Builders of machine tools need a synchronous servo motor that turns a feed axis directly, through a ball screw, a pulley or a flange-mounted gearbox. Such an axis steps and reverses all day, stands still under load, and must not drop when the power fails. After a restart it has to know where it is without a reference run. The motor bolts to the machine by its flange, shaft level or down, and a crane must be able to lift it in both positions. A clamping hub grips the shaft. The power cable may arrive from the front, the rear or either side.

The maker builds electric motors and assembles them by hand at benches. Any tool has to pay for itself within two years.

| Need | Target or limit |
|---|---|
| Torque at standstill, without end | 70 N m |
| Rated point | 50 N m at 2,000 rpm |
| Peak torque, for seconds | 280 N m |
| Holding torque without power | at least 75 N m |
| Absolute position | over at least 3,000 turns |
| Converter | about 350 V; 25 A without end, 120 A for seconds; a second output of 24 V, 2 A |
| Plugs on the machine's cables | power M40 x 1.5, six pins; signals M12, eight pins, EnDat 2.2 |
| Load across the middle of the shaft end | 3 kN, for 18,000 h at a mean 700 rpm |
| Flange, pattern of IEC FF215 | spigot 180 j6 x 4 mm; four 14 mm holes on a 215 mm circle |
| Shaft end | 38 k6 x 80 mm, no key, M12 centre thread |
| Room | 480 mm behind the flange face; 180 mm above the shaft's axis, 100 mm below |
| Mass | at most 75 kg |
| Surroundings | air at 40 °C, no fan or coolant; IP65; gearbox oil at the shaft |
| Volume | 5,000 a year |
| Cost to make | about 900 euros |

The designer's answer:

**What the axis asks of the motor**

Three load cases size the motor. Standstill torque sets copper and magnets: 70 N m from 25 A means 2.8 N m per ampere. Peak torque sets the joints between stator, frame and flange. The 3 kN across the shaft sets the front bearing. Heat leaves mostly through the frame's surface and the flange, so the winding must lie close to the frame.

**Winding and magnets**

The frame height leaves room for a stator of about 178 mm. I choose a 112 mm bore, a 220 mm stack, ten poles and twelve coils, each wound on one tooth. A distributed winding would also work, but its crossing end turns would add length, and copper that makes no torque. Here the resin ends 28 mm behind the stack, connections included.

Each coil has 16 turns of 2.3 mm wire, and four in series make a phase. With an estimated 0.95 T in the gap, 3/√2 x 2 x 64 turns x 0.93 x 0.95 T x 0.219 m x 0.056 m gives 2.9 N m/A. I count on 2.8.

That costs voltage. At 2,000 rpm the magnets alone induce 2.8 x 209 / √3 = 338 V, and with the winding's own drop I expect about 365 V, more than the converter gives. One turn fewer per coil would help, but standstill would then need 70 / 2.625 = 26.7 A. I keep 16 turns, which leaves a shortfall in speed. Before release the buyer must confirm that the converter can make it up by weakening the field above about 1,900 rpm: the rated point draws only 50 / 2.8 = 18 A, but how much more this takes, and how it heats the winding, has to be tested.

The rotor carries sixty 5 mm neodymium magnets under 0.4 mm of aramid tape, which leaves 0.8 mm of air. Twelve slots and ten poles cog every 6 degrees, so three packs turned 2 degrees apart cancel most of it.

**Holding the stator in a hot aluminium frame**

One casting for the whole body would need draft: at 1 degree over 247 mm, a wall changes by 4.3 mm. The walls under the corner grooves are only 3.85 mm thick. So the middle is a 6061-T6 extrusion, and the ends are separate castings on O-ringed spigots.

The stator is shrunk in with 0.205 to 0.37 mm of grip. What the tightest pair does to the thin walls, when cold, must be worked out before release. Aluminium outgrows steel by about 0.002 mm per kelvin at this diameter, so the loosest pair lets go near 120 °C. I expect 95 to 115 °C at rated load, and an overload can go higher. Each sheet therefore has a small nose in a broached keyway. With no grip at all, 280 N m puts 3.1 kN on about 50 mm² of flank: 62 MPa.

Eight M6 screws pull the front shield, band and housing together. At a modest 10 kN each and friction of 0.1 they hold 8 x 10 kN x 0.1 x 98 mm = 780 N m.

**Which end locates, and where the brake goes**

The bearings stand 323 mm apart. With the whole motor 80 K warmer than at assembly, the frame outgrows the shaft by 0.3 mm between them. The brake's air gap is 0.4 mm, so a brake beside a floating bearing would lose or gain most of it. I put the brake behind the front bearing and let that bearing locate. The rear one floats under a 400 N wave washer, and an O-ring keeps its outer ring from creeping.

The front bearing carries 3,000 x 385.5 / 323 = 3.58 kN, and 3.66 kN with its share of the rotor. A 6209 of 35 kN lasts (35 / 3.66)³ = 874 million turns. A ring of 100 mm would cut into the four face screws, on their 98 mm circle.

The bought brake is rated 85 N m. It is screwed to a steel retainer that also clamps the bearing, and two 6 mm pins take its torque at 85 / (2 x 0.049) = 870 N each. Slotted shims set the gap from the side.

The shaft is C45. At its 38 mm end, peak torque makes 26 MPa of shear and the side load 22 MPa of bending. A hardened collar gives the seal its track.

**Keeping the encoder cool and in step**

The encoder, rated to 115 °C, sits on a plate behind the rear shield. A jaw coupling with a plastic spider drives it and keeps the shaft's heat away. An index pin and a dowel let the module go back one way only, so the stored commutation angle stays true. A 2 mm PPSU barrier keeps the cover, and with it the signal board, cooler than the shield.

**Leads that survive a turned connector**

A bought M40 elbow swivels from -140 to 195 degrees, which covers all four cable directions. A silicone bush below it grips the leads, so turning the elbow does not reach the winding. The brake's pair runs in a channel in the stator's back to a plug on the brake's rim. Stamped copper bars on three insulating discs join the coils. Hand-wired joints would take longer at the bench and vary more.

**How 5,000 a year shapes the pieces**

- Stator sheets, rotor sheets and bars are stamped. The rotor sheet drops out of the stator's bore in the same die and costs no steel, which serves the cost aim.
- The housing is extruded, so its grooves need no milling.
- Both shields and the band are sand-cast in A356, because their ears and pads are too thick for sound die casting. They have about 1 degree of draft outside and 2.5 mm of stock on most machined faces.
- The thin encoder cover is die-cast, the end insulators are moulded, and films, insulating discs, heat barrier and gasket are die-cut.
- Shaft, collar, retainer, hubs and encoder plate are turned. Bearings, brake, encoder, seal and connectors are bought.

**Assembly and service**

The stator is stacked, wound, welded, potted and shrunk into the hot housing. The band and rear shield follow, while the empty bore still gives hands a way to the leads. The rotor, with brake and bearings, enters from the front between centres. The front shield, seal, encoder and cover close the motor. For service the encoder and the front shield come off, the brake is unplugged and its leads' clip undone, and the rotor comes out forwards.

**Check against the brief**

- 70 N m within 25 A: to be tested; the sum leaves almost no reserve. If it falls short, the buyer must be asked for more current.
- 50 N m at 2,000 rpm: missed without field weakening. At 350 V it holds to about 1,900 rpm.
- 280 N m peak: the stator's key (62 MPa; the hot housing yields near 210), the flange screws (390 N m with half the preload gone) and the shaft (50 MPa combined, 150 with notches; fatigue limit near 200) bear it; about 118 A of 120 isn't shown until saturation is calculated, and is to be tested.
- Holding torque: not shown. The brake is rated 85 N m against 75, but heat weakens its magnets. Its maker must state the hot torque; under 75, a stronger brake is needed. To be confirmed on a hot motor.
- Absolute position: met, 4,096 turns against 3,000.
- Converter and plugs: the brake's 24 V (1.6 of 2 A), the M40 and the M12 with EnDat 2.2 are met; voltage as above.
- Bearing life: met by rating life, 20,800 h against 18,000 at 700 rpm; how long the grease lasts is to be tested. At a steady 2,000 rpm it is only 7,300 h.
- Flange and shaft end: the sizes are met; the j6 and k6 limits must still be entered in the model, then gauged on the first pieces.
- Room: met by the motor alone. 422 mm of 480 behind the flange, 431 with the elbow turned back, not counting the cable's plug; 160 of 180 above the axis, 98 of 100 below. An M40 plug is usually longer than the last 49 mm, so for a cable from behind the buyer must allow more room.
- Mass: met, 65 kg of 75.
- Lifting: met in both positions with the two eye bolts that come with the motor. Shaft level, one stands on the band and one on the housing, diagonally across the centre of mass, which I reckon at 190 mm behind the flange. The band's eye alone is good for 140 kg, but stands 100 mm ahead of that centre, so the motor would hang aslant. Each bolt carries 65 / 2 = 32.5 kg, and is good for 95 kg with the sling's legs at 45 degrees. The housing's hole ends 2 mm above the stator's seat, so its thread is milled, nearly to the floor. Shaft down, both bolts move to the M8 threads behind.
- 40 °C without a fan: to be tested, after a heat balance at 25 A. I expect 94 to 110 °C at the rear shield, close to the encoder's limit, so the converter must heed the encoder's own warning.
- IP65, and gearbox oil at the FKM shaft seal: to be tested.
- Cost: not costed, nor is the tools' payback within two years shown; both must be reckoned before release. The shared die, the extrusion and the stamped bars serve it.

design.py (build123d, millimetres) builds the pieces and their assembly, and ends with product, the parts list, where each made piece names the folder of its shop programs. Its other words: bodies: what moves as one, the first standing still; joins: how the copies of a body hold; joints: a tree, each at 0 in the pose drawn; holds_by: the pair that keeps a setting, or hand, or load; order: each copy with the way it comes from, and how far; show: about six seconds of the product at work; stands: false if it is held, hung or bolted down; mounted: what a wall, door or bench holds; part_of: the larger machine; in_place: wound, tied or threaded where it sits; carries: the load of its use; yearly: how many are made in a year; spec: the ratings, loads, sizes and flows of such a product; drives: what moves each axis; tools: tool points with their payload; harnesses: wires and cables with their ends, holds and runs, cut to length; tolerances: datums, sizes and fits that matter, by piece. Part 1 of 3:

FILE: design.py
"""Synchronous servo motor, 100 mm shaft height: 70 N m at standstill, with holding brake and absolute encoder.

Round pieces are built about z, which points to the shaft's end; y is up. Sizes that end in _Z count from the flange face.
"""
import math

from build123d import *


SHAFT_HEIGHT = 98
STOCK = 2.5  # on cast faces that are machined
DRAFT = math.tan(math.radians(1))  # outer walls
CORE_DRAFT = math.tan(math.radians(1.5))  # cored walls
LEAD_IN = 0.5
SEAM = 0.4  # chamfer where two sections meet
K_FIT = 0.01  # middle of the k5 and k6 fields
K5_LIMITS = [-0.008, 0.003]  # of the bearings' journals, about that size
SLIP = 0.04  # mean play of a small pilot
SPIGOT_PLAY = 0.05  # mean play between the sections, H7 on g6

# Body section: four crowned sides with a groove along each corner
BODY_HALF, CROWN = 97.1, 430
GROOVE_EDGE, GROOVE_APEX, GROOVE_ROOT, EDGE_R = 61.5, 63.6, 9, 1.5
STRIP_W, STRIP_DEPTH = 74, 0.5  # sunk strip on the left and right
SCOOP_CIRCLE, SCOOP_R, SCOOP_END_Z = 206, 11.8, -91  # room for the mounting bolts' heads
BORE, SPIGOT_L, REAR_SPIGOT_L = 180, 9.5, 16.5  # seats in the housing's ends, and the spigots that centre the sections
FRONT_SPREAD, REAR_SPREAD = 0.1, 0.06  # the stator spreads the housing's ends by this much, so their seats are bored so much smaller
ROOM_R = 86  # inside the shields and the band
CORD, RING_GROOVE_W, RING_GROOVE_DEPTH, RING_GROOVE_AT = 2, 3, 1.5, 3.5  # O-rings
DOWEL_D, DOWEL_L, DOWEL_R, DOWEL_SLIP_D, DOWEL_HOLE_L = 3, 8, 93.5, 3.2, 5  # clocks each section, at the bottom

# Lengths of the sections
FRONT_L, BAND_L, HOUSING_L, REAR_L = 78, 19, 247, 36
BAND_Z = -FRONT_L
HOUSING_Z = BAND_Z - BAND_L
REAR_Z = HOUSING_Z - HOUSING_L
BACK_Z = REAR_Z - REAR_L

# Flange FF215 to IEC 60072-1
FLANGE_W, FLANGE_CORNERS, EAR_T = 196, 245, 14
PILOT_D, PILOT_L = 180, 4
BOLT_CIRCLE, BOLT_HOLE, BOLT_CHAMFER = 215, 14, 1
PLATEAU_Z, MOAT_Z, SEAL_Z = -2.5, -8.5, -0.5  # steps of the recessed face
MOAT_PAD_R, MOAT_PAD_ANGLE, MOAT_PAD_W, MOAT_PAD_H = 75, 257, 20, 0.5  # a low field cast across the moat
TIE_R, TIE_ANGLE, TIE_L, TIE_SEAT_Z = 98, 25, 110, -7  # eight flange screws
FACE_SCREW_R, FACE_SCREW_L, FACE_SEAT_Z = 49, 35, -7.5
M3_HOLE, M4_HOLE, M6_HOLE, M6_COUNTERBORE = 3.4, 4.5, 6.6, 12.7
TAP_DRILL = {3: 2.5, 4: 3.3, 5: 4.2, 6: 5, 8: 6.8, 12: 10.2}
TIE_ANGLES = [side + way * TIE_ANGLE for side in range(0, 360, 90) for way in (-1, 1)]
FACE_ANGLES = [0, 90, 180, 270]
CORNER_ANGLES = [45, 135, 225, 315]
LIP_Z, WEB_Z, RIB_Z, HUB_Z, HUB_R, RIB_W = -11, -16, -29, -32.7, 55.5, 6  # inside the front shield
HOUSING_THREAD_L, HOUSING_DRILL_L = 23, 27

# Band, with the seat of the eye bolt DIN 580 M8
BAND_CHAMFER = 0.6
BAND_BORE, BAND_NECK_L, BAND_NECK_BEVEL = 163, 4, 3.5  # the bevel eases the brake's leads past the neck
EYE_X, EYE_SEAT, EYE_SEAT_W, EYE_CUT_W, EYE_STOCK, EYE_TURN = -50, 95, 18, 22, 1.5, -32  # the seat stands above the housing and the shield beside it
EYE_THREAD_L, EYE_DRILL_L = 15, 17.5
HOUSING_EYE_SEAT, HOUSING_EYE_Z, HOUSING_EYE_THREAD = 92.8, -291, (13.5, 14.5)  # second eye, across the centre of mass at -190; thread-milled, as the stator's seat lies 2 below

# Rear shield; the grooves run out shallower toward its back
BACK_APEX, BACK_ROOT = 67.5, 20
REAR_GROW = (-0.6, 0.1)  # its sides are drafted from the back
PAD_TOP, PAD_W, PAD_FOOT, PAD_OVERHANG, ELBOW_Z = 98.3, 43, 83, 5, -364  # seat of the power elbow
REAR_EYE_ANGLES = [212, 32]  # threads for two eye bolts, to hang the motor plumb, shaft down
BACK_WALL, BOSS_H, ROOM_BORED_L, LEAD_HOLE, LEAD_HOLE_L, LEAD_HOLE_AHEAD = 6, 9, 16, 22, 18, 3
REAR_HUB_R, RECESS_D, RECESS_L, MODULE_SEAT_R = 42, 68, 4, 80.5
PAD_THREAD, COVER_THREAD, PLATE_THREAD, EARTH_THREAD = (8.5, 10.5), (9.5, 11.5), (9, 11), (9.5, 11.5)  # tapped and drilled depths
REAR_SCREW_ANGLES, REAR_SCREW_L, REAR_COUNTERBORE, REAR_SINK = [58, 122, 238, 302], 45, 11, 7
EARTH_ANGLE, EARTH_R, EARTH_SPOT_D, LUG_T, LOCK_WASHER_T = 160, 68, 16, 1, 1.2  # the earth's boss is spot-faced and stays bare
SENSOR_HOLE, SENSOR_HOLE_R = 8, 50

# Lead bush, deep in the pad: it grips the leads, so that turning the elbow doesn't reach the winding
BUSH_D, BUSH_T, BUSH_DEPTH, BUSH_GRIP = 25, 4, 10, 1
BUSH_HOLES = {"PE": (-6.5, 1, 3.3), "U": (6.5, -1, 3.3), "V": (2.5, -6, 3.3), "W": (-4, -5, 3.3), "BR": (0.5, 5.5, 2.2)}  # across, ahead, bore

# Stator: 12 slots
SHEET, VARNISH, STACK_L = 0.35, 0.005, 220
STATOR_SHEETS = round(STACK_L / (SHEET + VARNISH))
STATOR_Z = HOUSING_Z - SPIGOT_L - 0.5  # clear of both spigots
STATOR_D, STATOR_BORE, STATOR_LEAD_IN = 178, 112, 0.7
STATOR_GRIP, STATOR_LIMITS = 0.3, [-0.055, 0.07]  # shrunk into an H7 seat at 170 C, for a frame of -20 to 115 C
KEY_ANGLE, KEY_W, KEY_H, KEY_R = 285, 4.8, 0.6, 0.2  # a nose on every sheet: it takes the torque when an overheated frame eases its grip
KEYWAY_W, KEYWAY_DEPTH = 5, 0.8  # in the housing; its floor stays under the O-rings' seats
SLOTS, TOOTH_W, SLOT_FLOOR, TIP_EDGE, TIP_SLOPE = 12, 16, 80.6, 58, 18
SLOT_MOUTH = 5.6  # this width stays free between the finished coils, down to the floor: the lane of a 4.5 winding needle
CHANNEL_D, CHANNEL_R = 4, 83.5  # four lengthwise channels; the top one takes the brake's leads
FILM_T, FILM_R, LINER_PLAY, SEPARATOR_FOOT = 0.25, 0.75, 0.02, 6.5  # liner and separator overlap under the tips, and so close round each coil side
INSULATOR_T, INSULATOR_D, INSULATOR_WALL_T, INSULATOR_WALL_H = 2, 171, 2.2, 16.5
OUTER_WALL_W = 10  # it holds the end turn's crown, and stands clear of the weld on the coil's start
WIRE_D, WIRE_PITCH, FIRST_TURN = 2.3, 2.65, 60.8  # the pitch leaves room for the enamel and the needle's scatter
LAYERS = [[7, 6, 5, 4, 3, 2, 1, 0], [1, 2, 3, 4, 5, 6], [5, 4]]  # places of the 16 turns along the tooth
LAYER_Y = [TOOTH_W / 2 + LINER_PLAY + FILM_T + WIRE_D / 2 + layer * WIRE_PITCH for layer in range(len(LAYERS))]
TOOTH_PITCH = 360 / SLOTS

# Connection ring: three tiers of copper bars on the coils' tails, each on an insulating disc. Heights count from the rear end insulator
# Teeth 0 to 11 carry -V +V +U -U -W +W +V -V -U +U +W -W. Neighbours of one phase are linked at their starts; all else joins the finishes.
BAR_T, BAR_W, BAR_EYE_D, BAR_HOLE, BAR_LANE_R, BAR_SETBACK, TIER_DISC_T = 1.52, 4, 6.4, 2.4, 65, 5, 0.5
TIER_DISC_BORE, TIER_DISC_D, TIER_DISC_HOLE, BEAD_ROOM_D = 114, 162.6, 3, 6
TIER_H = TIER_DISC_T + BAR_T
RING_H = INSULATOR_WALL_H + 3 * TIER_H
BRIDGE_TEETH, STAR_TEETH = [3, 4, 6], [7, 8, 11]  # a bridge a tier, from that tooth to the one opposite
LEAD_TEETH, LEAD_BAR_SPAN = {"U": (2, 0), "V": (1, 1), "W": (5, -1)}, 50  # tooth, and the way in which a lead bar runs from it to the top
LEAD_D, LEAD_TILT = 4, 45  # the leads leave the resin aslant, toward the bush
TAIL_PROUD = 1.2  # past the eye, for the weld's fillet; the star bar passes over four of the starts
START_TAIL, FINISH_TAIL = INSULATOR_WALL_H + TIER_H + TAIL_PROUD, RING_H + TAIL_PROUD
START_STRIPPED, FINISH_STRIPPED = 7, 11  # each tail is bright copper for this length
POTTING_H, POTTING_REAR_H = 18, 26  # the resin covers the bars, the welds and the tails' ends
SENSOR_D, SENSOR_L, SENSOR_ANGLE, SENSOR_R, SENSOR_EXIT_R = 4, 20, 345, 70, 81  # inside the separator beside W's star-point coil

# Rotor: 10 poles in three staggered packs
POLES, PACKS, PACK_L, STAGGER = 10, 3, 73, 2
PACK_SHEETS = round(PACK_L / (SHEET + VARNISH))
CORE_Z = STATOR_Z - (STACK_L - PACKS * PACK_L) / 2
CORE_END_Z = CORE_Z - PACKS * PACK_L
CORE_BORE, CORE_GRIP, CORE_FLAT, CORE_HOLE, CORE_HOLE_R = 58, 0.08, 49.8, 6, 36
CORE_LIMITS = [-0.045, 0.04]  # of the stamped bore; the hot packs are shrunk onto the chilled shaft
MAGNET_W, MAGNET_T, MAGNET_EDGE, MAGNET_L, TAPE_T = 28, 5, 1.9, 36.3, 0.4
DISC_D, DISC_T, DISC_PLAY, PUTTY_HOLE, PUTTY_R, PUTTY_HOLES = 108, 3.04, 0.3, 8, 44, 12

# Bearings 6209 and 6207 (bore, outside, width) and their circlips DIN 471 (groove, groove width, thickness, lug, back, gap)
FRONT_BEARING, FRONT_BEARING_Z, FRONT_CLIP = (45, 85, 19), -13, (42.5, 1.85, 1.75, 6.7, 4.7, 5.6)
REAR_BEARING, REAR_BEARING_Z, REAR_CLIP = (35, 72, 17), -337, (33, 1.6, 1.5, 5.6, 3.9, 5)
FRONT_SHOULDER_Z = FRONT_BEARING_Z - FRONT_BEARING[2]
REAR_CLIP_Z = REAR_BEARING_Z - REAR_BEARING[2]
WAVE_H, WAVE_T = 3, 1.2
CREEP_RING_Z, CREEP_GROOVE_DEPTH = REAR_BEARING_Z - REAR_BEARING[2] / 2, 1.7  # an O-ring keeps the floating outer ring from creeping
REAR_HUB_TOP, REAR_SEAT_FLOOR = REAR_BEARING_Z + 1 - REAR_Z, REAR_CLIP_Z - WAVE_H - REAR_Z  # from the rear shield's joint face
SEAL_BORE, SEAL_D, SEAL_W = 50, 72, 8
COLLAR_L, COLLAR_GRIP = 10, 0.04
RETAINER_D, RETAINER_BORE, RETAINER_T, NOSE_BORE = 140, 64, 10, 76
RETAINER_Z = HUB_Z - 0.3  # clear of the hub, so that its nose always squeezes the outer ring
HUB_PIN_ANGLES, HUB_PIN_D, HUB_PIN_L, HUB_PIN_IN, HUB_PIN_SLIP_D = [45, 225], 6, 16, 10, 6.2  # they take the brake's torque

# Brake
SHIM_L, SHIM_W, SHIM_T = 20, 16, 1.5  # slotted, between retainer and brake: changed from the side, in steps of 0.1, to set the air gap
BRAKE_Z = RETAINER_Z - RETAINER_T - SHIM_T
BRAKE_D, BRAKE_BODY_L, BRAKE_GAP, ARMATURE_T, BRAKE_SPRING_T, BRAKE_L, BRAKE_HUB_L = 140, 34, 0.4, 6, 0.6, 48, 36
BRAKE_BORE, BRAKE_PILOT_L, BRAKE_SCREW_R, BRAKE_SCREW_L = 52, 4.5, 62, 20
BRAKE_LEAD_ANGLE, BRAKE_PLUG_ANGLE, BRAKE_PLUG_AT = 40, 62, -5.5  # its own leads end in a plug on its rim
CLIP_BORE, CLIP_W, CLIP_T, CLIP_LINER, CLIP_SCREW_AT, CLIP_LEG = 4, 12, 0.8, 1.5, 11, 17  # P-clip for the leads, on the brake's rim
CLIP_H = CLIP_BORE / 2 + CLIP_LINER + CLIP_T
CLIP_AT, CLIP_THREAD_L, CLIP_LEAN = -18, 8, math.degrees(math.atan2(CLIP_SCREW_AT, BRAKE_D / 2 + CLIP_H))
RIVET_D, RIVET_R, ARMATURE_BACK = 8, 44, -BRAKE_BODY_L - BRAKE_GAP - ARMATURE_T

# Shaft: end 38 k6 x 80 to DIN 748, centre thread M12 to DIN 332
END_D, END_L, END_CHAMFER, ROOT_R = 38, 80, 1.5, 1
CENTRE_MOUTH, CENTRE_CONE_L = 16, 3.5
CENTRE_THREAD_L, CENTRE_DRILL_L, REAR_CENTRE_D = 28, 36, 4
STOP_D, STOP_L, NECK_D, STUB_D, STUB_Z, STUB_L, STUB_FLAT = 65, 4, 44, 10, -359, 6.5, 4
RELIEF_W, RELIEF_DEPTH, BRAKE_GRIP, STUB_GRIP = 1.5, 0.3, 0.06, 0.035

# Encoder module
COUPLING_D, COUPLING_HUB_L, JAW_L, SET_SCREW_L, ENCODER_FLAT = 20, 7, 6, 6, 2.5
JAW_BORE, JAW_GAP, JAW_TIP, ENCODER_HUB_BORE = 10.6, 135, COUPLING_HUB_L + JAW_L - 0.5, 6.02
INDEX_D, INDEX_L, INDEX_R, INDEX_HOLE, INDEX_HOLE_L = 2, 10, 7.6, 2.8, 5.7  # a pin in one jaw: half a turn wrong, it holds the plate's spigot out of its recess
COUPLING_FLOAT = 0.8  # takes up the lengths of the sections, and their growth with heat
ENCODER_HUB_Z = STUB_Z - 2 * COUPLING_HUB_L - JAW_L - COUPLING_FLOAT
PLATE_D, PLATE_T, PLATE_SPIGOT_L, PLATE_RECESS, PLATE_SCREW_R = 85, 3, 3.5, 51, 38.5
ENCODER_D, ENCODER_L, ENCODER_PILOT, ENCODER_SHAFT, ENCODER_SCREW_R, ENCODER_LEADS_AT = 46, 22, 22, 6, 18, 13
STANDOFF_R, STANDOFF_L = 30, 25
STANDOFF_ANGLES, PLATE_ANGLES, PLATE_DOWEL_ANGLE = [30, 150, 270], [90, 210, 330], 250
BOARD_D, BOARD_T, BOARD_EDGE = 70, 1.6, 24
ENCODER_Z = BACK_Z - PLATE_T
BOARD_Z = ENCODER_Z - STANDOFF_L
COVER_R, COVER_H, COVER_WALL, COVER_RIM, COVER_RIM_T, COVER_SCREW_R, COVER_EAR_R = 48, 40, 3, 3.5, 4, 55, 6.5
COVER_FLAT, TOWER_W, TOWER_H, SOCKET_Y, SOCKET_HOLE = 50.5, 35, 29, 59, 16.3
COVER_ANGLES, COVER_SCREW_L = [45, 135, 230, 310], 14  # uneven, so that the cover goes on one way only
BARRIER_T = 2  # heat barrier under the cover: with the shield at 110 C in air of 40 C, the cover reaches 90 C and the board 99 C
COVER_Z = BACK_Z - BARRIER_T
GASKET_T, GASKET_W, REBATE_DEPTH, REBATE_W = 2, 3.2, 1.6, 3.5  # squeezed a fifth when the rim seats on the barrier

# Power elbow, size 1.5 with a barrel M40 x 1.5
BASE_W, BASE_T, BASE_HOLES, BASE_H, BASE_HEEL_W = 40, 5, 32, 16, 21
ELBOW_D, ELBOW_AXIS, TUBE_D, TUBE_END, MOUTH = 37, 38, 42, 47, 66.5
SWIVEL_D, SWIVEL_L, BARREL_SEAT_D, BARREL_SEAT_L = 32, 9, 39, 7
CAP_SCREW, CROWN_SCREW, BACK_RISE, BACK_CROWN_D = (25, 17.3, 46.5), (-12.5, 0, 58.7), 2.5, 54
CAP_SCREWS = [CAP_SCREW, (CAP_SCREW[0], -CAP_SCREW[1], CAP_SCREW[2]), CROWN_SCREW]
BARREL_PITCH, BARREL_TURNS, BARREL_THREAD_AT = 1.5, 6, 55.5
INSERT_D, INSERT_BACK, INSERT_FACE, PIN_TIP, PIN_TAIL, EARTH_PIN_AHEAD = 36.6, 32, 44, 59.5, 27, 1.5
# Size 1.5 pin order, anticlockwise on the mating face: U, +, V, -, W, PE. Earth makes first.
PHASE_PINS, EARTH_PINS = {"U": (7.5, 0), "V": (0, 7), "W": (-7.5, 0)}, {"PE": (0, -7)}
BRAKE_PINS = {"BR+": (8.7, 8.5), "BR-": (-8.7, 8.5)}
LABEL_Z, LABEL_SIDE = -210, 28

UP, DOWN = (Align.CENTER, Align.CENTER, Align.MIN), (Align.CENTER, Align.CENTER, Align.MAX)


def polar(r, angle):
    return r * math.cos(math.radians(angle)), r * math.sin(math.radians(angle))


def ring_of(r, angles, z=0):
    return [(*polar(r, angle), z) for angle in angles]


def rotated(corners, angle):
    cos, sin = polar(1, angle)
    return [(x * cos - y * sin, x * sin + y * cos, *rest) for x, y, *rest in corners]


def mirrored(side):
    return [(x, -y, *radius) for x, y, *radius in side] + side[::-1]


def base_holes(z=0):
    return ring_of(BASE_HOLES / math.sqrt(2), CORNER_ANGLES, z)


def outline(corners, plane=Plane.XY):
    """A polygon; a corner's third number is its radius."""
    with BuildSketch(plane) as sketch:
        Polygon(*[corner[:2] for corner in corners], align=None)
        for radius in sorted({corner[2] for corner in corners if len(corner) == 3}):
            places = [corner[:2] for corner in corners if corner[2:] == (radius,)]
            fillet([v for v in sketch.vertices() if any(math.dist((v.X, v.Y), place) < 0.001 for place in places)], radius)
    return sketch.sketch


def turned(corners):
    """A body of revolution about z, from (radius, z) corners."""
    with BuildPart() as body:
        revolve(outline(corners, Plane.XZ), Axis.Z)
    return body.part


def tube(bore, outside, z0, z1):
    return turned([(bore / 2, z0), (outside / 2, z0), (outside / 2, z1), (bore / 2, z1)])


def tapped(d, thread_l, drill_l):
    """The room of a blind tapped hole that goes down from z = 0."""
    core = TAP_DRILL[d] / 2
    return turned([(0, 0), (d / 2, 0), (d / 2, -thread_l), (core, -thread_l), (core, -drill_l), (0, -drill_l - core * math.tan(math.radians(20)))])


def crowned_square(half, crown):
    with BuildSketch() as square:
        Rectangle(3 * half, 3 * half)
        for side in FACE_ANGLES:
            with Locations(Rot(0, 0, side) * Pos(crown - half, 0)):
                Circle(crown, mode=Mode.INTERSECT)
    return square.sketch


def body_section(z, grow=0.0, apex=GROOVE_APEX, root=GROOVE_ROOT):
    """The outline of the body at z, offset outward by grow."""
    edge = (GROOVE_EDGE + grow, BODY_HALF - CROWN + math.sqrt(CROWN**2 - GROOVE_EDGE**2) + grow)
    half, crown, apex = BODY_HALF + grow, CROWN + grow, apex + grow
    past = (2 * edge[0] - apex, 2 * edge[1] - apex)
    with BuildSketch() as strips:
        Rectangle(3 * half, STRIP_W - 2 * grow)
        add(crowned_square(half - STRIP_DEPTH, crown - STRIP_DEPTH), mode=Mode.SUBTRACT)
    with BuildSketch(Plane.XY.offset(z)) as section:
        add(crowned_square(half, crown))
        with PolarLocations(0, 4):
            Polygon((apex, apex), past[::-1], (past[1], past[1]), past, align=None, mode=Mode.SUBTRACT)
        fillet(section.vertices().sort_by_distance((0, 0, 0))[:4], root - grow)
        fillet(section.vertices().sort_by_distance((0, 0, 0))[-8:], EDGE_R + grow)
        add(strips.sketch, mode=Mode.SUBTRACT)
    return section.sketch


def rib(from_r, height):
    with BuildPart() as web:
        extrude(outline([(from_r, -RIB_W / 2), (ROOM_R + 1, -RIB_W / 2), (ROOM_R + 1, RIB_W / 2), (from_r, RIB_W / 2)]), amount=height, taper=2)
    return web.part


def spigot_corners(bore, face_z, way, length=SPIGOT_L):
    """The turned outline of a spigot with its O-ring groove, from the face to the tip."""
    r, root = (bore - SPIGOT_PLAY) / 2, bore / 2 - RING_GROOVE_DEPTH
    near, far = RING_GROOVE_AT, RING_GROOVE_AT + RING_GROOVE_W
    steps = [(r, 0), (r, near), (root, near), (root, far), (r, far), (r, length - LEAD_IN), (r - LEAD_IN, length)]
    return [(radius, face_z + way * along) for radius, along in steps]


def spigot_cut(bore, face_z, way, length=SPIGOT_L):
    """What the lathe takes off a joint face and its spigot."""
    tip, rim = face_z + way * length, FLANGE_CORNERS / 2
    return turned([(rim, face_z), *spigot_corners(bore, face_z, way, length), (0, tip), (0, tip + 3 * way), (rim, tip + 3 * way)])


def mouth_corners(bore, face_z, way):
    """A 20 degree lead-in that lets an O-ring into a bore."""
    return [(bore / 2 + 0.7, face_z), (bore / 2, face_z + 2 * way)]


def flange_section(z):
    shrink = (z + EAR_T) * DRAFT
    half = FLANGE_W / 2 - shrink
    with BuildSketch(Plane.XY.offset(z)) as flange:
        add(crowned_square(half, CROWN + half - BODY_HALF))
        Circle(FLANGE_CORNERS / 2 - shrink, mode=Mode.INTERSECT)
        fillet(flange.vertices(), 3)
    return flange.sketch


def front_shield_casting():
    top, end, hub_end = PILOT_L + STOCK, BAND_Z - STOCK, HUB_Z - STOCK
    pilot, room = PILOT_D / 2 + STOCK, ROOM_R - STOCK
    with BuildPart() as casting:
        loft([flange_section(STOCK), flange_section(-EAR_T)], ruled=True)
        with BuildPart():
            loft([body_section(z, FLANGE_W / 2 - BODY_HALF + (z + EAR_T) * DRAFT) for z in (-EAR_T, end)], ruled=True)
            with Locations(*ring_of(SCOOP_CIRCLE / 2, CORNER_ANGLES, end)):
                Cone(SCOOP_R + 0.6, SCOOP_R - 0.6, -EAR_T - end, align=UP, mode=Mode.SUBTRACT)
        # the pilot, and the stepped recess inside it
        add(turned([(0, STOCK), (pilot + 3, STOCK - 1), (pilot + 3, STOCK), (pilot + 0.2, STOCK, 2), (pilot, top), (0, top)]))
        add(turned([(0, top), (84.8, top), (84.2, -1.5, 0.8), (82.4, -1.5, 0.8), (82.2, -4.5, 0.8), (80.4, -4.5, 0.8), (80, MOAT_Z, 1.5), (69.5, MOAT_Z, 1.5),
                    (68.5, PLATEAU_Z, 1), (41, PLATEAU_Z, 0.8), (40.3, SEAL_Z, 0.8), (SEAL_D / 2 - STOCK, SEAL_Z), (33, -EAR_T), (0, -EAR_T)]), mode=Mode.SUBTRACT)
        with BuildSketch(Plane.XY.offset(MOAT_Z - 1)):
            with PolarLocations(MOAT_PAD_R, 1, start_angle=MOAT_PAD_ANGLE):
                Rectangle(MOAT_PAD_W, MOAT_PAD_W)
        extrude(amount=MOAT_PAD_H + 1, taper=10)
        # the brake's room, round a ribbed bearing hub
        with BuildPart(mode=Mode.SUBTRACT):
            add(turned([(0, -EAR_T), (39.4, -EAR_T, 2), (FRONT_BEARING[1] / 2 - STOCK, hub_end), (HUB_R, hub_end), (HUB_R + 1, WEB_Z, 3),
                        (room - (WEB_Z - end) * CORE_DRAFT, WEB_Z, 4), (room, end), (0, end)]))
            with Locations((0, 0, WEB_Z + 1)):
                with PolarLocations(0, 8, start_angle=22.5):
                    add(rib(HUB_R - 1, RIB_Z - WEB_Z - 1), mode=Mode.SUBTRACT)
    return casting.part


def make_front_shield():
    rim, pilot, seal, seat = FLANGE_CORNERS / 2 + 1, PILOT_D / 2, SEAL_D / 2, FRONT_BEARING[1] / 2
    with BuildPart() as shield:
        add(front_shield_casting())
        add(turned([(rim, 0), (pilot, 0), (pilot, PILOT_L - LEAD_IN), (pilot - LEAD_IN, PILOT_L), (seal + LEAD_IN, PILOT_L), (seal + LEAD_IN, SEAL_Z),
                    (seal, SEAL_Z - 1.2), (seal, SEAL_Z - SEAL_W), (0, SEAL_Z - SEAL_W), (0, PILOT_L + 3), (rim, PILOT_L + 3)]), mode=Mode.SUBTRACT)
        add(turned([(rim, BAND_Z), *mouth_corners(2 * ROOM_R, BAND_Z, 1), (ROOM_R, BAND_Z + SPIGOT_L + 1), (60, BAND_Z + SPIGOT_L + 1), (60, HUB_Z),
                    (seat + LEAD_IN, HUB_Z), (seat, HUB_Z + LEAD_IN), (seat, FRONT_BEARING_Z), (seat - 4, FRONT_BEARING_Z), (seat - 4, LIP_Z), (0, LIP_Z),
                    (0, BAND_Z - 3), (rim, BAND_Z - 3)]), mode=Mode.SUBTRACT)
        with Locations(*ring_of(BOLT_CIRCLE / 2, CORNER_ANGLES)):
            CounterSinkHole(BOLT_HOLE / 2, BOLT_HOLE / 2 + BOLT_CHAMFER, EAR_T + 1, 90)
        with Locations(*ring_of(TIE_R, TIE_ANGLES)):
            CounterBoreHole(M6_HOLE / 2, M6_COUNTERBORE / 2, -TIE_SEAT_Z, FRONT_L)
        with Locations(*ring_of(FACE_SCREW_R, FACE_ANGLES)):
            CounterBoreHole(M6_HOLE / 2, M6_COUNTERBORE / 2, -FACE_SEAT_Z, 1 - HUB_Z)
        with Locations(*ring_of(FACE_SCREW_R, HUB_PIN_ANGLES, HUB_Z)):
            Hole(HUB_PIN_D / 2, HUB_PIN_IN + 1)
        with Locations((0, -DOWEL_R, BAND_Z)):
            Hole(DOWEL_SLIP_D / 2, DOWEL_HOLE_L)
    return shield.part


def band_casting():
    back, tip, bore = -BAND_L - STOCK, SPIGOT_L + STOCK, BAND_BORE / 2
    front_r, back_r, back_tip = ROOM_R + STOCK, BORE / 2 + STOCK, -BAND_L - tip
    with BuildPart() as casting:
        loft([body_section(z, -(z + BAND_L) * DRAFT - BAND_CHAMFER * (z >= 0)) for z in (STOCK, 0, -BAND_CHAMFER, back)], ruled=True)
        with Locations(*ring_of(SCOOP_CIRCLE / 2, CORNER_ANGLES, STOCK)):
            Cone(SCOOP_R, SCOOP_R + 0.6, BAND_Z - SCOOP_END_Z + STOCK, align=DOWN, mode=Mode.SUBTRACT)
        # the eye bolt's pad, which widens back to the parting
        with BuildPart():
            with BuildSketch(Plane((EYE_X, EYE_SEAT - 4, -BAND_L / 2), x_dir=(1, 0, 0), z_dir=(0, 1, 0))):
                Circle(EYE_SEAT_W / 2)
                Trapezoid(EYE_SEAT_W + 0.5, BAND_L / 2 + STOCK, 88, align=(Align.CENTER, Align.MAX), rotation=180)
            extrude(amount=4 + STOCK)
            split(bisect_by=Plane((0, EYE_SEAT + EYE_STOCK, 0), z_dir=(0, -1, -CORE_DRAFT)))
        # a spigot each way
        add(turned([(0, tip), (front_r - 0.3, tip), (front_r, 0), (back_r, -BAND_L), (back_r - 0.4, back_tip), (0, back_tip)]))
        add(turned([(0, tip), (bore + 0.8, tip), (bore, back), (bore + 0.4, back_tip), (0, back_tip)]), mode=Mode.SUBTRACT)
    return casting.part


def band_room_corners():
    """The bore that clears the end turns, from the rear spigot's tip to the neck"""
    return [(ROOM_R, -BAND_L - SPIGOT_L), (ROOM_R, -BAND_NECK_L), (BAND_BORE / 2 + BAND_NECK_BEVEL, -BAND_NECK_L), (BAND_BORE / 2, BAND_NECK_BEVEL - BAND_NECK_L)]


def make_band():
    with BuildPart() as band:
        add(band_casting())
        add(spigot_cut(2 * ROOM_R, 0, 1), mode=Mode.SUBTRACT)
        add(spigot_cut(BORE, -BAND_L, -1), mode=Mode.SUBTRACT)
        add(turned([(0, -BAND_L - SPIGOT_L), *band_room_corners(), (0, BAND_NECK_BEVEL - BAND_NECK_L)]), mode=Mode.SUBTRACT)
        with Locations(*ring_of(TIE_R, TIE_ANGLES)):
            Hole(M6_HOLE / 2)
        with Locations((0, -DOWEL_R, 0), (0, -DOWEL_R, -BAND_L)):
            Hole(DOWEL_D / 2, DOWEL_HOLE_L)
        with Locations(Location((EYE_X, EYE_SEAT, -BAND_L / 2), (-90, 0, 0))):
            Box(EYE_CUT_W, BAND_L + 2, 5, align=UP, mode=Mode.SUBTRACT)
            add(tapped(8, EYE_THREAD_L, EYE_DRILL_L), mode=Mode.SUBTRACT)
    return band.part


def housing_end_corners(face_z, way, spigot_l, spread):
    """A spigot's seat, and the lead-in from it to the stator's seat"""
    seat = BORE - spread
    return [*mouth_corners(seat, face_z, way), (seat / 2, face_z + way * spigot_l), (STATOR_D / 2, face_z + way * (spigot_l + STATOR_LEAD_IN))]


def make_housing():
    front, rear = housing_end_corners(0, -1, SPIGOT_L, FRONT_SPREAD), housing_end_corners(-HOUSING_L, 1, REAR_SPIGOT_L, REAR_SPREAD)
    with BuildPart() as housing:
        loft([body_section(0, -SEAM), body_section(-SEAM), body_section(SEAM - HOUSING_L), body_section(-HOUSING_L, -SEAM)], ruled=True)
        add(turned([(0, 0), *front, *rear[::-1], (0, -HOUSING_L)]), mode=Mode.SUBTRACT)
        with PolarLocations(STATOR_D / 2, 1, start_angle=KEY_ANGLE):
            Box(2 * KEYWAY_DEPTH, KEYWAY_W, HOUSING_L, align=DOWN, mode=Mode.SUBTRACT)
        with Locations(*ring_of(TIE_R, TIE_ANGLES), *[Location(at, (180, 0, 0)) for at in ring_of(TIE_R, REAR_SCREW_ANGLES, -HOUSING_L)]):
            add(tapped(6, HOUSING_THREAD_L, HOUSING_DRILL_L), mode=Mode.SUBTRACT)
        with Locations((0, FRONT_SPREAD / 2 - DOWEL_R, 0), (0, REAR_SPREAD / 2 - DOWEL_R, -HOUSING_L)):
            Hole(DOWEL_SLIP_D / 2, DOWEL_HOLE_L)
        with Locations(Location((-EYE_X, HOUSING_EYE_SEAT, HOUSING_EYE_Z - HOUSING_Z), (-90, 0, 0))):
            Cylinder(EYE_CUT_W / 2, 5, align=UP, mode=Mode.SUBTRACT)
            add(tapped(8, *HOUSING_EYE_THREAD), mode=Mode.SUBTRACT)
    return housing.part


def pad_section(z):
    shrink = abs(z + REAR_L) * CORE_DRAFT
    with BuildSketch(Plane.XY.offset(z)) as pad:
        with Locations((0, PAD_FOOT + shrink)):
            RectangleRounded(PAD_W - 2 * shrink, PAD_TOP + STOCK - PAD_FOOT - 2 * shrink, 1.5, align=(Align.CENTER, Align.MIN))
    return pad.sketch


def rear_shield_casting():
    tip, floor, back, room = REAR_SPIGOT_L + STOCK, BACK_WALL - REAR_L, -REAR_L - STOCK, ROOM_R - 1.5
    spigot, seat, seat_floor = BORE / 2 + STOCK, REAR_BEARING[1] / 2 - STOCK, REAR_SEAT_FLOOR + STOCK
    with BuildPart() as casting:
        loft([body_section(STOCK, REAR_GROW[0]), body_section(-REAR_L, REAR_GROW[1], BACK_APEX, BACK_ROOT)], ruled=True)
        # the elbow's pad, which overhangs the back
        loft([pad_section(z) for z in (STOCK, -REAR_L, -REAR_L - PAD_OVERHANG)], ruled=True)
        # spigot, encoder seat, lead room, bearing hub, ribs and bosses
        add(turned([(0, tip), (spigot - 0.4, tip), (spigot, 0), (MODULE_SEAT_R, -REAR_L + 1), (MODULE_SEAT_R - 1, back), (0, back)]))
        with BuildPart(mode=Mode.SUBTRACT):
            add(turned([(0, tip), (room, tip), (room - (tip - floor) * CORE_DRAFT, floor, 3), (REAR_HUB_R + 1, floor, 3), (REAR_HUB_R - 0.5, REAR_HUB_TOP, 1.5),
                        (seat + 0.3, REAR_HUB_TOP), (seat - 0.3, seat_floor, 2), (30.2, seat_floor), (29.5, -REAR_L), (29.6, back), (0, back)]))
            with Locations((0, 0, floor - 1)):
                with Locations(*[Rot(0, 0, angle) for angle in COVER_ANGLES]):
                    add(rib(REAR_HUB_R - 2, 7), mode=Mode.SUBTRACT)
                with Locations(*ring_of(COVER_SCREW_R, COVER_ANGLES)):
                    Cone(6, 5.5, BOSS_H + 1, align=UP, mode=Mode.SUBTRACT)
                with Locations(polar(EARTH_R, EARTH_ANGLE)):
                    Cone(7, 6.5, BOSS_H + STOCK + 1, align=UP, mode=Mode.SUBTRACT)
    return casting.part


def make_rear_shield():
    seat, recess = REAR_BEARING[1] / 2, RECESS_D / 2
    from_behind = lambda r, angles: [Location(at, (180, 0, 0)) for at in ring_of(r, angles, -REAR_L)]
    with BuildPart() as shield:
        add(rear_shield_casting())
        add(spigot_cut(BORE, 0, 1, REAR_SPIGOT_L), mode=Mode.SUBTRACT)
        add(tube(ROOM_R + REAR_HUB_R, 2 * ROOM_R, -ROOM_BORED_L, REAR_SPIGOT_L), mode=Mode.SUBTRACT)  # clears the end turns and links
        add(turned([(0, REAR_HUB_TOP), (seat + LEAD_IN, REAR_HUB_TOP), (seat, REAR_HUB_TOP - LEAD_IN), (seat, REAR_SEAT_FLOOR), (0, REAR_SEAT_FLOOR)]), mode=Mode.SUBTRACT)
        with Locations((0, 0, CREEP_RING_Z - REAR_Z)):
            add(tube(0, 2 * (seat + CREEP_GROOVE_DEPTH), -RING_GROOVE_W / 2, RING_GROOVE_W / 2), mode=Mode.SUBTRACT)
        # seat and recess of the encoder module
        add(turned([(0, RECESS_L - REAR_L), (recess, RECESS_L - REAR_L), (recess, LEAD_IN - REAR_L), (recess + LEAD_IN, -REAR_L),
                    (MODULE_SEAT_R, -REAR_L), (MODULE_SEAT_R, -REAR_L - 3), (0, -REAR_L - 3)]), mode=Mode.SUBTRACT)
        with Locations(Location((0, PAD_TOP, ELBOW_Z - REAR_Z), (-90, 0, 0))):
            Box(2 * PAD_W, 2 * PAD_W, 3, align=UP, mode=Mode.SUBTRACT)
            with Locations(*base_holes()):
                add(tapped(4, *PAD_THREAD), mode=Mode.SUBTRACT)
            with Locations((0, -LEAD_HOLE_AHEAD)):
                CounterBoreHole(LEAD_HOLE / 2, BUSH_D / 2, BUSH_DEPTH, LEAD_HOLE_L)
                Cone(BUSH_D / 2, BUSH_D / 2 + LEAD_IN, LEAD_IN, align=DOWN, mode=Mode.SUBTRACT)
        with Locations(*from_behind(TIE_R, REAR_SCREW_ANGLES)):
            CounterBoreHole(M6_HOLE / 2, REAR_COUNTERBORE / 2, REAR_SINK, REAR_L)
        with Locations(*from_behind(TIE_R, REAR_EYE_ANGLES)):
            add(tapped(8, EYE_THREAD_L, EYE_DRILL_L), mode=Mode.SUBTRACT)
        with Locations(*from_behind(COVER_SCREW_R, COVER_ANGLES)):
            add(tapped(4, *COVER_THREAD), mode=Mode.SUBTRACT)
        with Locations(*from_behind(PLATE_SCREW_R, PLATE_ANGLES)):
            add(tapped(3, *PLATE_THREAD), mode=Mode.SUBTRACT)
        with Locations(*from_behind(SENSOR_HOLE_R, [90])):
            Hole(SENSOR_HOLE / 2, BACK_WALL + 1)
        with Locations((*polar(EARTH_R, EARTH_ANGLE), BACK_WALL - REAR_L + BOSS_H)):
            Cylinder(EARTH_SPOT_D / 2, 2 * STOCK, align=UP, mode=Mode.SUBTRACT)
            add(tapped(5, *EARTH_THREAD), mode=Mode.SUBTRACT)
        with Locations((0, -DOWEL_R, 0), (*polar(PLATE_SCREW_R, PLATE_DOWEL_ANGLE), -REAR_L)):
            Hole(DOWEL_D / 2, DOWEL_HOLE_L)
    return shield.part


def make_lead_bush():
    with BuildPart() as bush:
        Cylinder((BUSH_D + BUSH_GRIP) / 2, BUSH_T, align=UP)
        for across, ahead, bore in BUSH_HOLES.values():
            with Locations((ahead, across)):
                Hole(bore / 2)
    return bush.part


def cover_mouth(grow):
    """The opening of the encoder cover, offset outward by grow."""
    with BuildSketch() as mouth:
        Circle(COVER_R - COVER_WALL + grow)
        with Locations((0, SOCKET_Y / 2)):
            SlotCenterToCenter(SOCKET_Y, TOWER_W - 2 * (COVER_WALL - grow), rotation=90)
    return mouth.sketch


def cover_rebate():
    with BuildPart() as rebate:
        extrude(cover_mouth(REBATE_W), amount=REBATE_DEPTH, taper=2)
    return rebate.part


def cover_rim():
    with BuildSketch() as rim:
        Circle(COVER_R + COVER_RIM)
        with Locations((0, SOCKET_Y / 2)):
            SlotCenterToCenter(SOCKET_Y, TOWER_W + 2 * COVER_RIM, rotation=90)
        with Locations(*ring_of(COVER_SCREW_R, COVER_ANGLES)):
            Circle(COVER_EAR_R)
        fillet([v for v in rim.vertices() if abs(math.hypot(v.X, v.Y) - COVER_R - COVER_RIM) < 0.01 and abs(v.Y) > 1], 3)
        with Locations((0, -COVER_FLAT)):
            Rectangle(COVER_R, COVER_RIM, align=(Align.CENTER, Align.MAX), mode=Mode.SUBTRACT)
    return rim.sketch


def cover_hump(wall):
    """The round can with the socket's tower, less wall all over."""
    with BuildPart() as can:
        Cone(COVER_R - wall, COVER_R - wall - (COVER_H - wall) * CORE_DRAFT, COVER_H - wall, rotation=(0, 0, 90), align=UP)
        fillet(can.edges().group_by(Axis.Z)[-1], 4 - wall)
    with BuildPart() as hump:
        with BuildSketch():
            with Locations((0, SOCKET_Y / 2)):
                SlotCenterToCenter(SOCKET_Y, TOWER_W - 2 * wall, rotation=90)
        extrude(amount=TOWER_H - wall, taper=1.5)
        fillet(hump.edges().group_by(Axis.Z)[-1], 4 - wall)
        add(can.part)
    return hump.part


def make_encoder_cover():
    with BuildPart() as cover:
        extrude(cover_rim(), amount=COVER_RIM_T, taper=2)
        add(cover_hump(0))
        fillet(cover.faces().filter_by(Plane.XY).sort_by(Axis.Z)[1].inner_wires()[0].edges(), 1)
        add([cover_hump(COVER_WALL), cover_rebate()], mode=Mode.SUBTRACT)
        with Locations(*ring_of(COVER_SCREW_R, COVER_ANGLES)):
            Cone(M4_HOLE / 2, M4_HOLE / 2 + 0.2, COVER_RIM_T, align=UP, mode=Mode.SUBTRACT)
        with Locations((0, SOCKET_Y, TOWER_H)):
            Cone(SOCKET_HOLE / 2 + 0.15, SOCKET_HOLE / 2, COVER_WALL, align=DOWN, mode=Mode.SUBTRACT)
    return cover.part


def make_heat_barrier():
    with BuildPart() as barrier:
        with BuildSketch():
            add(cover_rim())
            add(cover_mouth(0), mode=Mode.SUBTRACT)
        extrude(amount=BARRIER_T)
        with Locations(*ring_of(COVER_SCREW_R, COVER_ANGLES)):
            Hole(M4_HOLE / 2)
    return barrier.part


def make_cover_gasket():
    with BuildPart() as gasket:
        with BuildSketch():
            add(cover_mouth(GASKET_W))
            add(cover_mouth(0), mode=Mode.SUBTRACT)
        extrude(amount=GASKET_T)
    return gasket.part


# The power elbow stands on z = 0, with its mouth toward +x.
ALONG_TUBE = Location((0, 0, ELBOW_AXIS), (0, 90, 0))


def make_elbow_base():
    with BuildPart() as base:
        with BuildSketch():
            RectangleRounded(BASE_W, BASE_W, 4)
        extrude(amount=BASE_T)
        fillet(base.edges().group_by(Axis.Z)[-1], 0.4)
        with BuildSketch(Plane.XY.offset(BASE_T)):
            Circle(BASE_W / 2 - 0.5)
            Rectangle(BASE_W / 2 - 0.45, BASE_HEEL_W, align=(Align.MAX, Align.CENTER))
            with Locations(*base_holes()):
                Circle(4.8, mode=Mode.SUBTRACT)
        extrude(amount=BASE_H - BASE_T)
        Hole(14)
        add(tube(0, SWIVEL_D, BASE_H - SWIVEL_L, BASE_H), mode=Mode.SUBTRACT)
        add(tube(32, 36.4, 0, 1.15), mode=Mode.SUBTRACT)
        with Locations(*base_holes()):
            Hole(2.15)
    return base.part

def elbow_shell():
    x, y, z = CAP_SCREW
    top = ELBOW_AXIS + TUBE_D / 2
    with BuildPart() as shell:
        with BuildSketch(Plane.XY.offset(BASE_H + 3)) as plan:
            Circle(ELBOW_D / 2)
            Rectangle(x + 4, 28, align=(Align.MIN, Align.CENTER))
            fillet([v for v in plan.vertices() if 5 < v.X < 15], 10)
        extrude(amount=top)
        # the back rises and flattens from the tube to the rear, and the throat falls away under it
        for along, height, width in ((x + 5, top - 0.3, TUBE_D), (-ELBOW_D / 2 - 1, top + BACK_RISE, BACK_CROWN_D)):
            with BuildSketch(Plane.YZ.offset(along)):
                with Locations((0, (height - width / 2) / 2)):
                    SlotCenterToCenter(height - width / 2, width, rotation=90)
        loft(ruled=True, mode=Mode.INTERSECT)
        fillet(shell.faces().sort_by(Axis.Z)[-1].edges().sort_by(Axis.X)[:-1], 2.5)
        extrude(outline([(17, 0), (17, 22), (x + 5, 26), (x + 5, 0)], Plane.XZ), amount=TUBE_D, both=True, mode=Mode.SUBTRACT)
        add(turned([(0, BASE_H - SWIVEL_L), (SWIVEL_D / 2, BASE_H - SWIVEL_L), (SWIVEL_D / 2, BASE_H), (17, BASE_H), (17, BASE_H + 0.8),
                    (ELBOW_D / 2, BASE_H + 0.8), (ELBOW_D / 2, BASE_H + 2.4), (17.8, BASE_H + 2.4), (17.8, BASE_H + 3), (0, BASE_H + 3)]))
        with Locations(ALONG_TUBE):
            add(turned([(0, 14), (14, 14), (TUBE_D / 2, x - 1), (TUBE_D / 2, TUBE_END), (0, TUBE_END)]))
        with Locations((x, y, z), (x, -y, z)):
            Cylinder(4.3, 20, align=UP, mode=Mode.SUBTRACT)
        with BuildPart():  # the screws' bosses are bevelled off underneath, where their holes break out
            with Locations((x, y, z), (x, -y, z)):
                Cylinder(4.1, 22, align=DOWN)
            extrude(outline([(-y - 9, z), (4 - y, z - 22), (y - 4, z - 22), (y + 9, z)], Plane.YZ.offset(x)), amount=5, both=True, mode=Mode.INTERSECT)
        with Locations((x, y, z), (x, -y, z)):
            Cylinder(1.5, 22, align=DOWN, mode=Mode.SUBTRACT)
        with Locations(CROWN_SCREW):
            Cylinder(3.1, 5, align=UP, mode=Mode.SUBTRACT)
            Cylinder(1.5, 17, align=DOWN, mode=Mode.SUBTRACT)
        # the leads' way, round the crown screw's boss
        with BuildPart(mode=Mode.SUBTRACT):
            Cylinder(14, top - 8, align=UP)
            with Locations(CROWN_SCREW):
                Cylinder(3.2, 18.5, align=DOWN, mode=Mode.SUBTRACT)
        with BuildSketch(Plane.YZ):
            with Locations((0, ELBOW_AXIS)):
                RectangleRounded(23, 25, 4)
        extrude(amount=INSERT_BACK, mode=Mode.SUBTRACT)
        with Locations(ALONG_TUBE):
            add([tube(0, INSERT_D, INSERT_BACK, TUBE_END), tube(0, BARREL_SEAT_D, TUBE_END - BARREL_SEAT_L, TUBE_END)], mode=Mode.SUBTRACT)
    return shell.part


def elbow_cap_room():
    with BuildPart() as room:
        extrude(outline([(-25, 51), (18, 45), (21, 40), (30, 40), (30, 70), (-25, 70)], Plane.XZ), amount=TUBE_D, both=True)
    return room.part


def make_elbow_body():
    with BuildPart() as body:
        add(elbow_shell())
        add(elbow_cap_room(), mode=Mode.SUBTRACT)
    return body.part


def make_elbow_cap():
    with BuildPart() as cap:
        add(elbow_shell())
        add(elbow_cap_room(), mode=Mode.INTERSECT)
        with Locations(*CAP_SCREWS):
            Cylinder(1.65, 12, align=DOWN, mode=Mode.SUBTRACT)
    return cap.part


def make_elbow_barrel():
    turns = [(r, BARREL_THREAD_AT + k * BARREL_PITCH + along) for k in range(BARREL_TURNS) for r, along in ((19.3, 0), (20, 0.4), (20, 0.7), (19.3, 1.1))]
    with BuildPart() as barrel:
        add(turned([(INSERT_D / 2, TUBE_END), (21.5, TUBE_END), (22, TUBE_END + 0.5), (22, 53), (19.3, 53.5), *turns, (19.3, MOUTH), (INSERT_D / 2, MOUTH)]))
        add(tube(INSERT_D, BARREL_SEAT_D, TUBE_END - BARREL_SEAT_L, TUBE_END))
        # lanes through the thread for the quick lock, and spanner flats on the collar
        with Locations((0, 0, 55)):
            with PolarLocations(21.4, 4, start_angle=45):
                Box(4, 12, 12, align=UP, mode=Mode.SUBTRACT)
        with Locations((0, 0, TUBE_END + 1.5)):
            with PolarLocations(22.6, 2, start_angle=90):
                Box(4, 20, 6, align=UP, mode=Mode.SUBTRACT)
    return barrel.part


def make_elbow_insert():
    with BuildPart() as insert:
        add(turned([(0, INSERT_BACK), (INSERT_D / 2, INSERT_BACK), (INSERT_D / 2, MOUTH - 4), (16.6, MOUTH - 4), (16.2, INSERT_FACE), (0, INSERT_FACE)]))
        with Locations((-16.5, 0, INSERT_FACE)):
            Box(2.4, 3, PIN_TIP - INSERT_FACE, align=UP)  # key
        for pins, d in ((PHASE_PINS | EARTH_PINS, 5.4), (BRAKE_PINS, 3)):
            with Locations(*[(-up, across) for across, up in pins.values()]):
                Hole(d / 2, MOUTH)
    return insert.part


def contact_pin(d, tip=PIN_TIP):
    return turned([(0, PIN_TAIL), (0.75 * d, PIN_TAIL), (0.75 * d, INSERT_FACE), (d / 2, INSERT_FACE), (d / 2, tip, 0.4 * d), (0, tip)])


def make_power_pin():
    return contact_pin(3.6)


def make_earth_pin():
    return contact_pin(3.6, PIN_TIP + EARTH_PIN_AHEAD)


def make_brake_pin():
    return contact_pin(2)


def make_eye_bolt():
    """DIN 580 M8: a flat collar of 20, and a ring of 20 in 36 that thickens toward it."""
    with BuildPart() as bolt:
        for angle in range(-165, 166, 30):
            across, up = polar(1, 90 - angle)
            with BuildSketch(Plane((14 * across, 0, 18 + 14 * up), x_dir=(0, 1, 0), z_dir=(up, 0, -across))):
                Ellipse(4.8 - 0.7 * up, 4)
        loft()
        add(turned([(0, -13), (3.25, -13), (4, -12.25), (4, 0), (10, 0), (10, 5, 1), (4, 8.6), (0, 8.6)]))
    return bolt.part


def make_warning_label():
    with BuildPart() as label:
        with BuildSketch(Plane.XY.offset(-1)) as triangle:
            RegularPolygon(LABEL_SIDE / math.sqrt(3) + 1, 3, rotation=-90)
            fillet(triangle.vertices(), 1)
        extrude(amount=2)
        with Locations(Location((0, 0, -CROWN), (0, 90, 0))):
            add(tube(2 * CROWN, 2 * CROWN + 0.3, -LABEL_SIDE, LABEL_SIDE), mode=Mode.INTERSECT)
    return label.part


def make_rating_plate():
    crown = CROWN - STRIP_DEPTH
    with BuildPart() as plate:
        with BuildSketch(Plane.XY.offset(-2)):
            RectangleRounded(70, 32, 2)
        extrude(amount=3)
        with Locations(Location((0, 0, -crown), (0, 90, 0))):
            add(tube(2 * crown, 2 * crown + 0.4, -40, 40), mode=Mode.INTERSECT)
    return plate.part


def under_tip(y, inset=0.0):
    """A point on the underside of a tooth's tip, or that much off it, in a slot that lies along +x."""
    slope = math.radians(TIP_SLOPE)
    return TIP_EDGE + inset / math.cos(slope) + (y - SLOT_MOUTH / 2) * math.tan(slope), y


def slot_corners(inset=0.0):
    """Half a slot that lies along +x: the edge of the tooth's tip, the root of the tip, and the corner of the floor."""
    half = math.pi / SLOTS
    flank = lambda x: x * math.tan(half) - (TOOTH_W / 2 + inset) / math.cos(half)
    root = flank(under_tip(0, inset)[0]) / (1 - math.tan(half) * math.tan(math.radians(TIP_SLOPE)))
    return [under_tip(SLOT_MOUTH / 2, inset), under_tip(root, inset), (SLOT_FLOOR - inset, flank(SLOT_FLOOR - inset))]


def slot_outline(inset=0.0):
    edge, root, floor = slot_corners(inset)
    radius = FILM_R + FILM_T + LINER_PLAY - inset
    return mirrored([(STATOR_BORE / 2 - 2, SLOT_MOUTH / 2), edge, (*root, radius), (*floor, radius)])


def slotted_ring(outside, bore):
    with BuildSketch() as ring:
        Circle(outside / 2)
        Circle(bore / 2, mode=Mode.SUBTRACT)
        with PolarLocations(0, SLOTS, start_angle=180 / SLOTS):
            add(outline(slot_outline()), mode=Mode.SUBTRACT)
    return ring.sketch


def make_stator_lamination():
    rim = (STATOR_D + STATOR_GRIP) / 2
    with BuildPart() as sheet:
        with BuildSketch() as blank:
            add(slotted_ring(2 * rim, STATOR_BORE))
            with PolarLocations(rim, 1, start_angle=KEY_ANGLE):
                Rectangle(2 * KEY_H, KEY_W)
            fillet(blank.vertices().sort_by_distance((*polar(rim, KEY_ANGLE), 0))[:4], KEY_R)
        extrude(amount=SHEET)
        with PolarLocations(CHANNEL_R, 4):
            Hole(CHANNEL_D / 2)
    return sheet.part


def liner_line():
    """The middle of the film: under one tip, round flanks and floor, and under the other tip."""
    return mirrored(slot_corners(LINER_PLAY + FILM_T / 2))


def separator_line():
    """The middle of the film: a hat whose sides lie on the two coils and whose brim lies on the liner's lips."""
    inset, side = LINER_PLAY + 1.5 * FILM_T, (SLOT_MOUTH - FILM_T) / 2
    return mirrored([under_tip(SEPARATOR_FOOT, inset), under_tip(side, inset), (SLOT_FLOOR - inset, side)])


def fold_angles(line):
    """How far a line turns at each corner; left is positive."""
    headings = [math.degrees(math.atan2(b[1] - a[1], b[0] - a[0])) for a, b in zip(line, line[1:])]
    return [(after - before + 180) % 360 - 180 for before, after in zip(headings, headings[1:])]


def film_section(line):
    normals = [(Vector(b) - Vector(a)).normalized().rotate(Axis.Z, 90) for a, b in zip(line, line[1:])]
    faces = {1: [], -1: []}
    for corner, a, b, fold in zip(line, [normals[0], *normals], [*normals, normals[-1]], [0, *fold_angles(line), 0]):
        for side, face in faces.items():
            place = Vector(corner) + (a + b) * (side * FILM_T / 2 / (1 + a.dot(b)))
            face.append((place.X, place.Y, FILM_R + FILM_T * (side * fold < 0)) if fold else (place.X, place.Y))
    return outline(faces[-1] + faces[1][::-1])


def make_slot_liner():
    with BuildPart() as liner:
        extrude(film_section(liner_line()), amount=STACK_L / 2 + INSULATOR_T, both=True)
    return liner.part


def make_phase_separator():
    with BuildPart() as separator:
        extrude(film_section(separator_line()), amount=STACK_L / 2 + INSULATOR_T, both=True)
    return separator.part


def saddle_ends():
    return FIRST_TURN - WIRE_PITCH / 2, FIRST_TURN + (max(LAYERS[0]) + 0.5) * WIRE_PITCH


def saddle_walls():
    inner, outer = saddle_ends()
    with BuildSketch() as walls:
        with Locations((inner - INSULATOR_WALL_T / 2, 0)):
            Rectangle(INSULATOR_WALL_T, TOOTH_W - 0.1)
        with Locations((outer + INSULATOR_WALL_T / 2, 0)):
            Rectangle(INSULATOR_WALL_T, OUTER_WALL_W)
    return walls.sketch


def saddle_cores():
    inner, outer = saddle_ends()
    with BuildPart() as cores:
        with BuildSketch():
            with PolarLocations((inner + outer) / 2, SLOTS):
                Rectangle(outer - inner, TOOTH_W - 2 * INSULATOR_T)
        extrude(amount=TOOTH_W / 2 - 0.1, taper=1.5)
        fillet(cores.edges().group_by(Axis.Z)[-1].filter_by(lambda edge: edge.length > TOOTH_W), 5.5)
    return cores.part


def make_end_insulator():
    inner, outer = saddle_ends()
    with BuildPart() as bobbin:  # a round saddle for the end turns, between two walls
        with BuildSketch(Plane.YZ.offset(inner - 1)):
            with Locations((0, INSULATOR_T)):
                Circle(TOOTH_W / 2 - 0.1)
                Rectangle(TOOTH_W, TOOTH_W, align=(Align.CENTER, Align.MAX), mode=Mode.SUBTRACT)
        extrude(amount=outer - inner + 2)
        with BuildSketch(Plane.XY.offset(INSULATOR_T)):
            add(saddle_walls())
        extrude(amount=INSULATOR_WALL_H, taper=1)
    with BuildPart() as insulator:
        extrude(slotted_ring(INSULATOR_D, STATOR_BORE + 1), amount=INSULATOR_T)
        with PolarLocations(0, SLOTS):
            add(bobbin.part)
        add(saddle_cores(), mode=Mode.SUBTRACT)
        with PolarLocations(CHANNEL_R, 2):  # pegs in two of the stator's channels
            Cone(CHANNEL_D / 2 - 0.3, CHANNEL_D / 2 - 0.1, 3, align=DOWN)
        with BuildSketch():  # the other two stay open
            with PolarLocations(CHANNEL_R + 1.9, 2, start_angle=90):
                SlotCenterToCenter(3, CHANNEL_D + 0.2)
        extrude(amount=INSULATOR_T + INSULATOR_WALL_H, taper=-0.6, mode=Mode.SUBTRACT)
    return insulator.part


def coil_legs():
    """Where the wire passes through the two slots beside a tooth on +x, in the order of winding. It climbs to the next layer at the front."""
    legs = []
    for layer, places in enumerate(LAYERS):
        for place in places:
            climbs = place == places[-1] and layer < len(LAYERS) - 1
            legs += [(FIRST_TURN + place * WIRE_PITCH, -LAYER_Y[layer]), (FIRST_TURN + place * WIRE_PITCH, LAYER_Y[layer + climbs])]
    return legs


def make_coil():
    legs, half = coil_legs(), STACK_L / 2 + INSULATOR_T
    with BuildPart() as coil:
        with BuildLine() as wire:
            for k, leg in enumerate(legs):
                way, last = (-1) ** k, k == len(legs) - 1
                Line((*leg, -way * (half + START_TAIL * (k == 0))), (*leg, way * (half + FINISH_TAIL * last)))
                if not last:
                    TangentArc((*leg, way * half), (*legs[k + 1], way * half), tangent=(0, 0, way))
        with BuildSketch(Plane.XY.offset(-half - START_TAIL)):
            with Locations(legs[0]):
                Circle(WIRE_D / 2)
        sweep(path=wire.line)
    return coil.part


def tail(leg):
    """Radius and angle of the start (leg 0) or the finish (leg -1) of the coil on tooth 0."""
    x, y = coil_legs()[leg]
    return math.hypot(x, y), math.degrees(math.atan2(y, x))


(START_R, START_ANGLE), (FINISH_R, FINISH_ANGLE) = tail(0), tail(-1)


def bus_bar(lane_r, eye_r, eyes, span):
    """A flat arc from 0 to span degrees, with an eye for a coil's tail at each of the angles in eyes."""
    first, last = BAR_SETBACK, span - BAR_SETBACK * (span in eyes)
    with BuildPart() as bar:
        with BuildSketch():
            with BuildLine(mode=Mode.PRIVATE):
                lane = CenterArc((0, 0), lane_r, first, last - first)
            SlotArc(lane, BAR_W)
            for angle in eyes:
                eye, foot = Vector(polar(eye_r, angle)), Vector(polar(lane_r, min(max(angle, first), last)))
                SlotCenterPoint((eye + foot) / 2, eye, BAR_W)
            with Locations(*ring_of(eye_r, eyes)):
                Circle(BAR_EYE_D / 2)
                Circle(BAR_HOLE / 2, mode=Mode.SUBTRACT)
        extrude(amount=BAR_T / 2, both=True)
    return bar.part


def make_pair_link():
    return bus_bar(START_R + 0.5, START_R, [0, TOOTH_PITCH], TOOTH_PITCH)


def make_bridge_bar():
    return bus_bar(BAR_LANE_R, FINISH_R, [0, 180], 180)


def make_star_bar():
    eyes = [(tooth - STAR_TEETH[0]) * TOOTH_PITCH for tooth in STAR_TEETH]
    return bus_bar(START_R, FINISH_R, eyes, eyes[-1])


def make_lead_bar():
    return bus_bar(BAR_LANE_R, FINISH_R, [0], LEAD_BAR_SPAN)


def make_tier_disc():
    """The small holes locate it on the tails; the large ones and the notches clear the welds of the tiers below."""
    with BuildPart() as disc:
        with BuildSketch():
            Circle(TIER_DISC_D / 2)
            Circle(TIER_DISC_BORE / 2, mode=Mode.SUBTRACT)
            with PolarLocations(FINISH_R, SLOTS, start_angle=FINISH_ANGLE):
                Circle(TIER_DISC_HOLE / 2, mode=Mode.SUBTRACT)
            for tooth in BRIDGE_TEETH[:-1]:
                with PolarLocations(FINISH_R, 2, start_angle=tooth * TOOTH_PITCH + FINISH_ANGLE):
                    Circle(BEAD_ROOM_D / 2, mode=Mode.SUBTRACT)
            with PolarLocations(START_R + 2, SLOTS, start_angle=START_ANGLE):
                SlotCenterToCenter(4, BEAD_ROOM_D, mode=Mode.SUBTRACT)
            with PolarLocations(SENSOR_EXIT_R, 1, start_angle=SENSOR_ANGLE + 0.5):
                SlotCenterToCenter(7, SENSOR_D + 0.4, mode=Mode.SUBTRACT)
        extrude(amount=TIER_DISC_T)
    return disc.part


# Places in the winding, from the stator's middle
def behind(height):
    return -STACK_L / 2 - INSULATOR_T - height
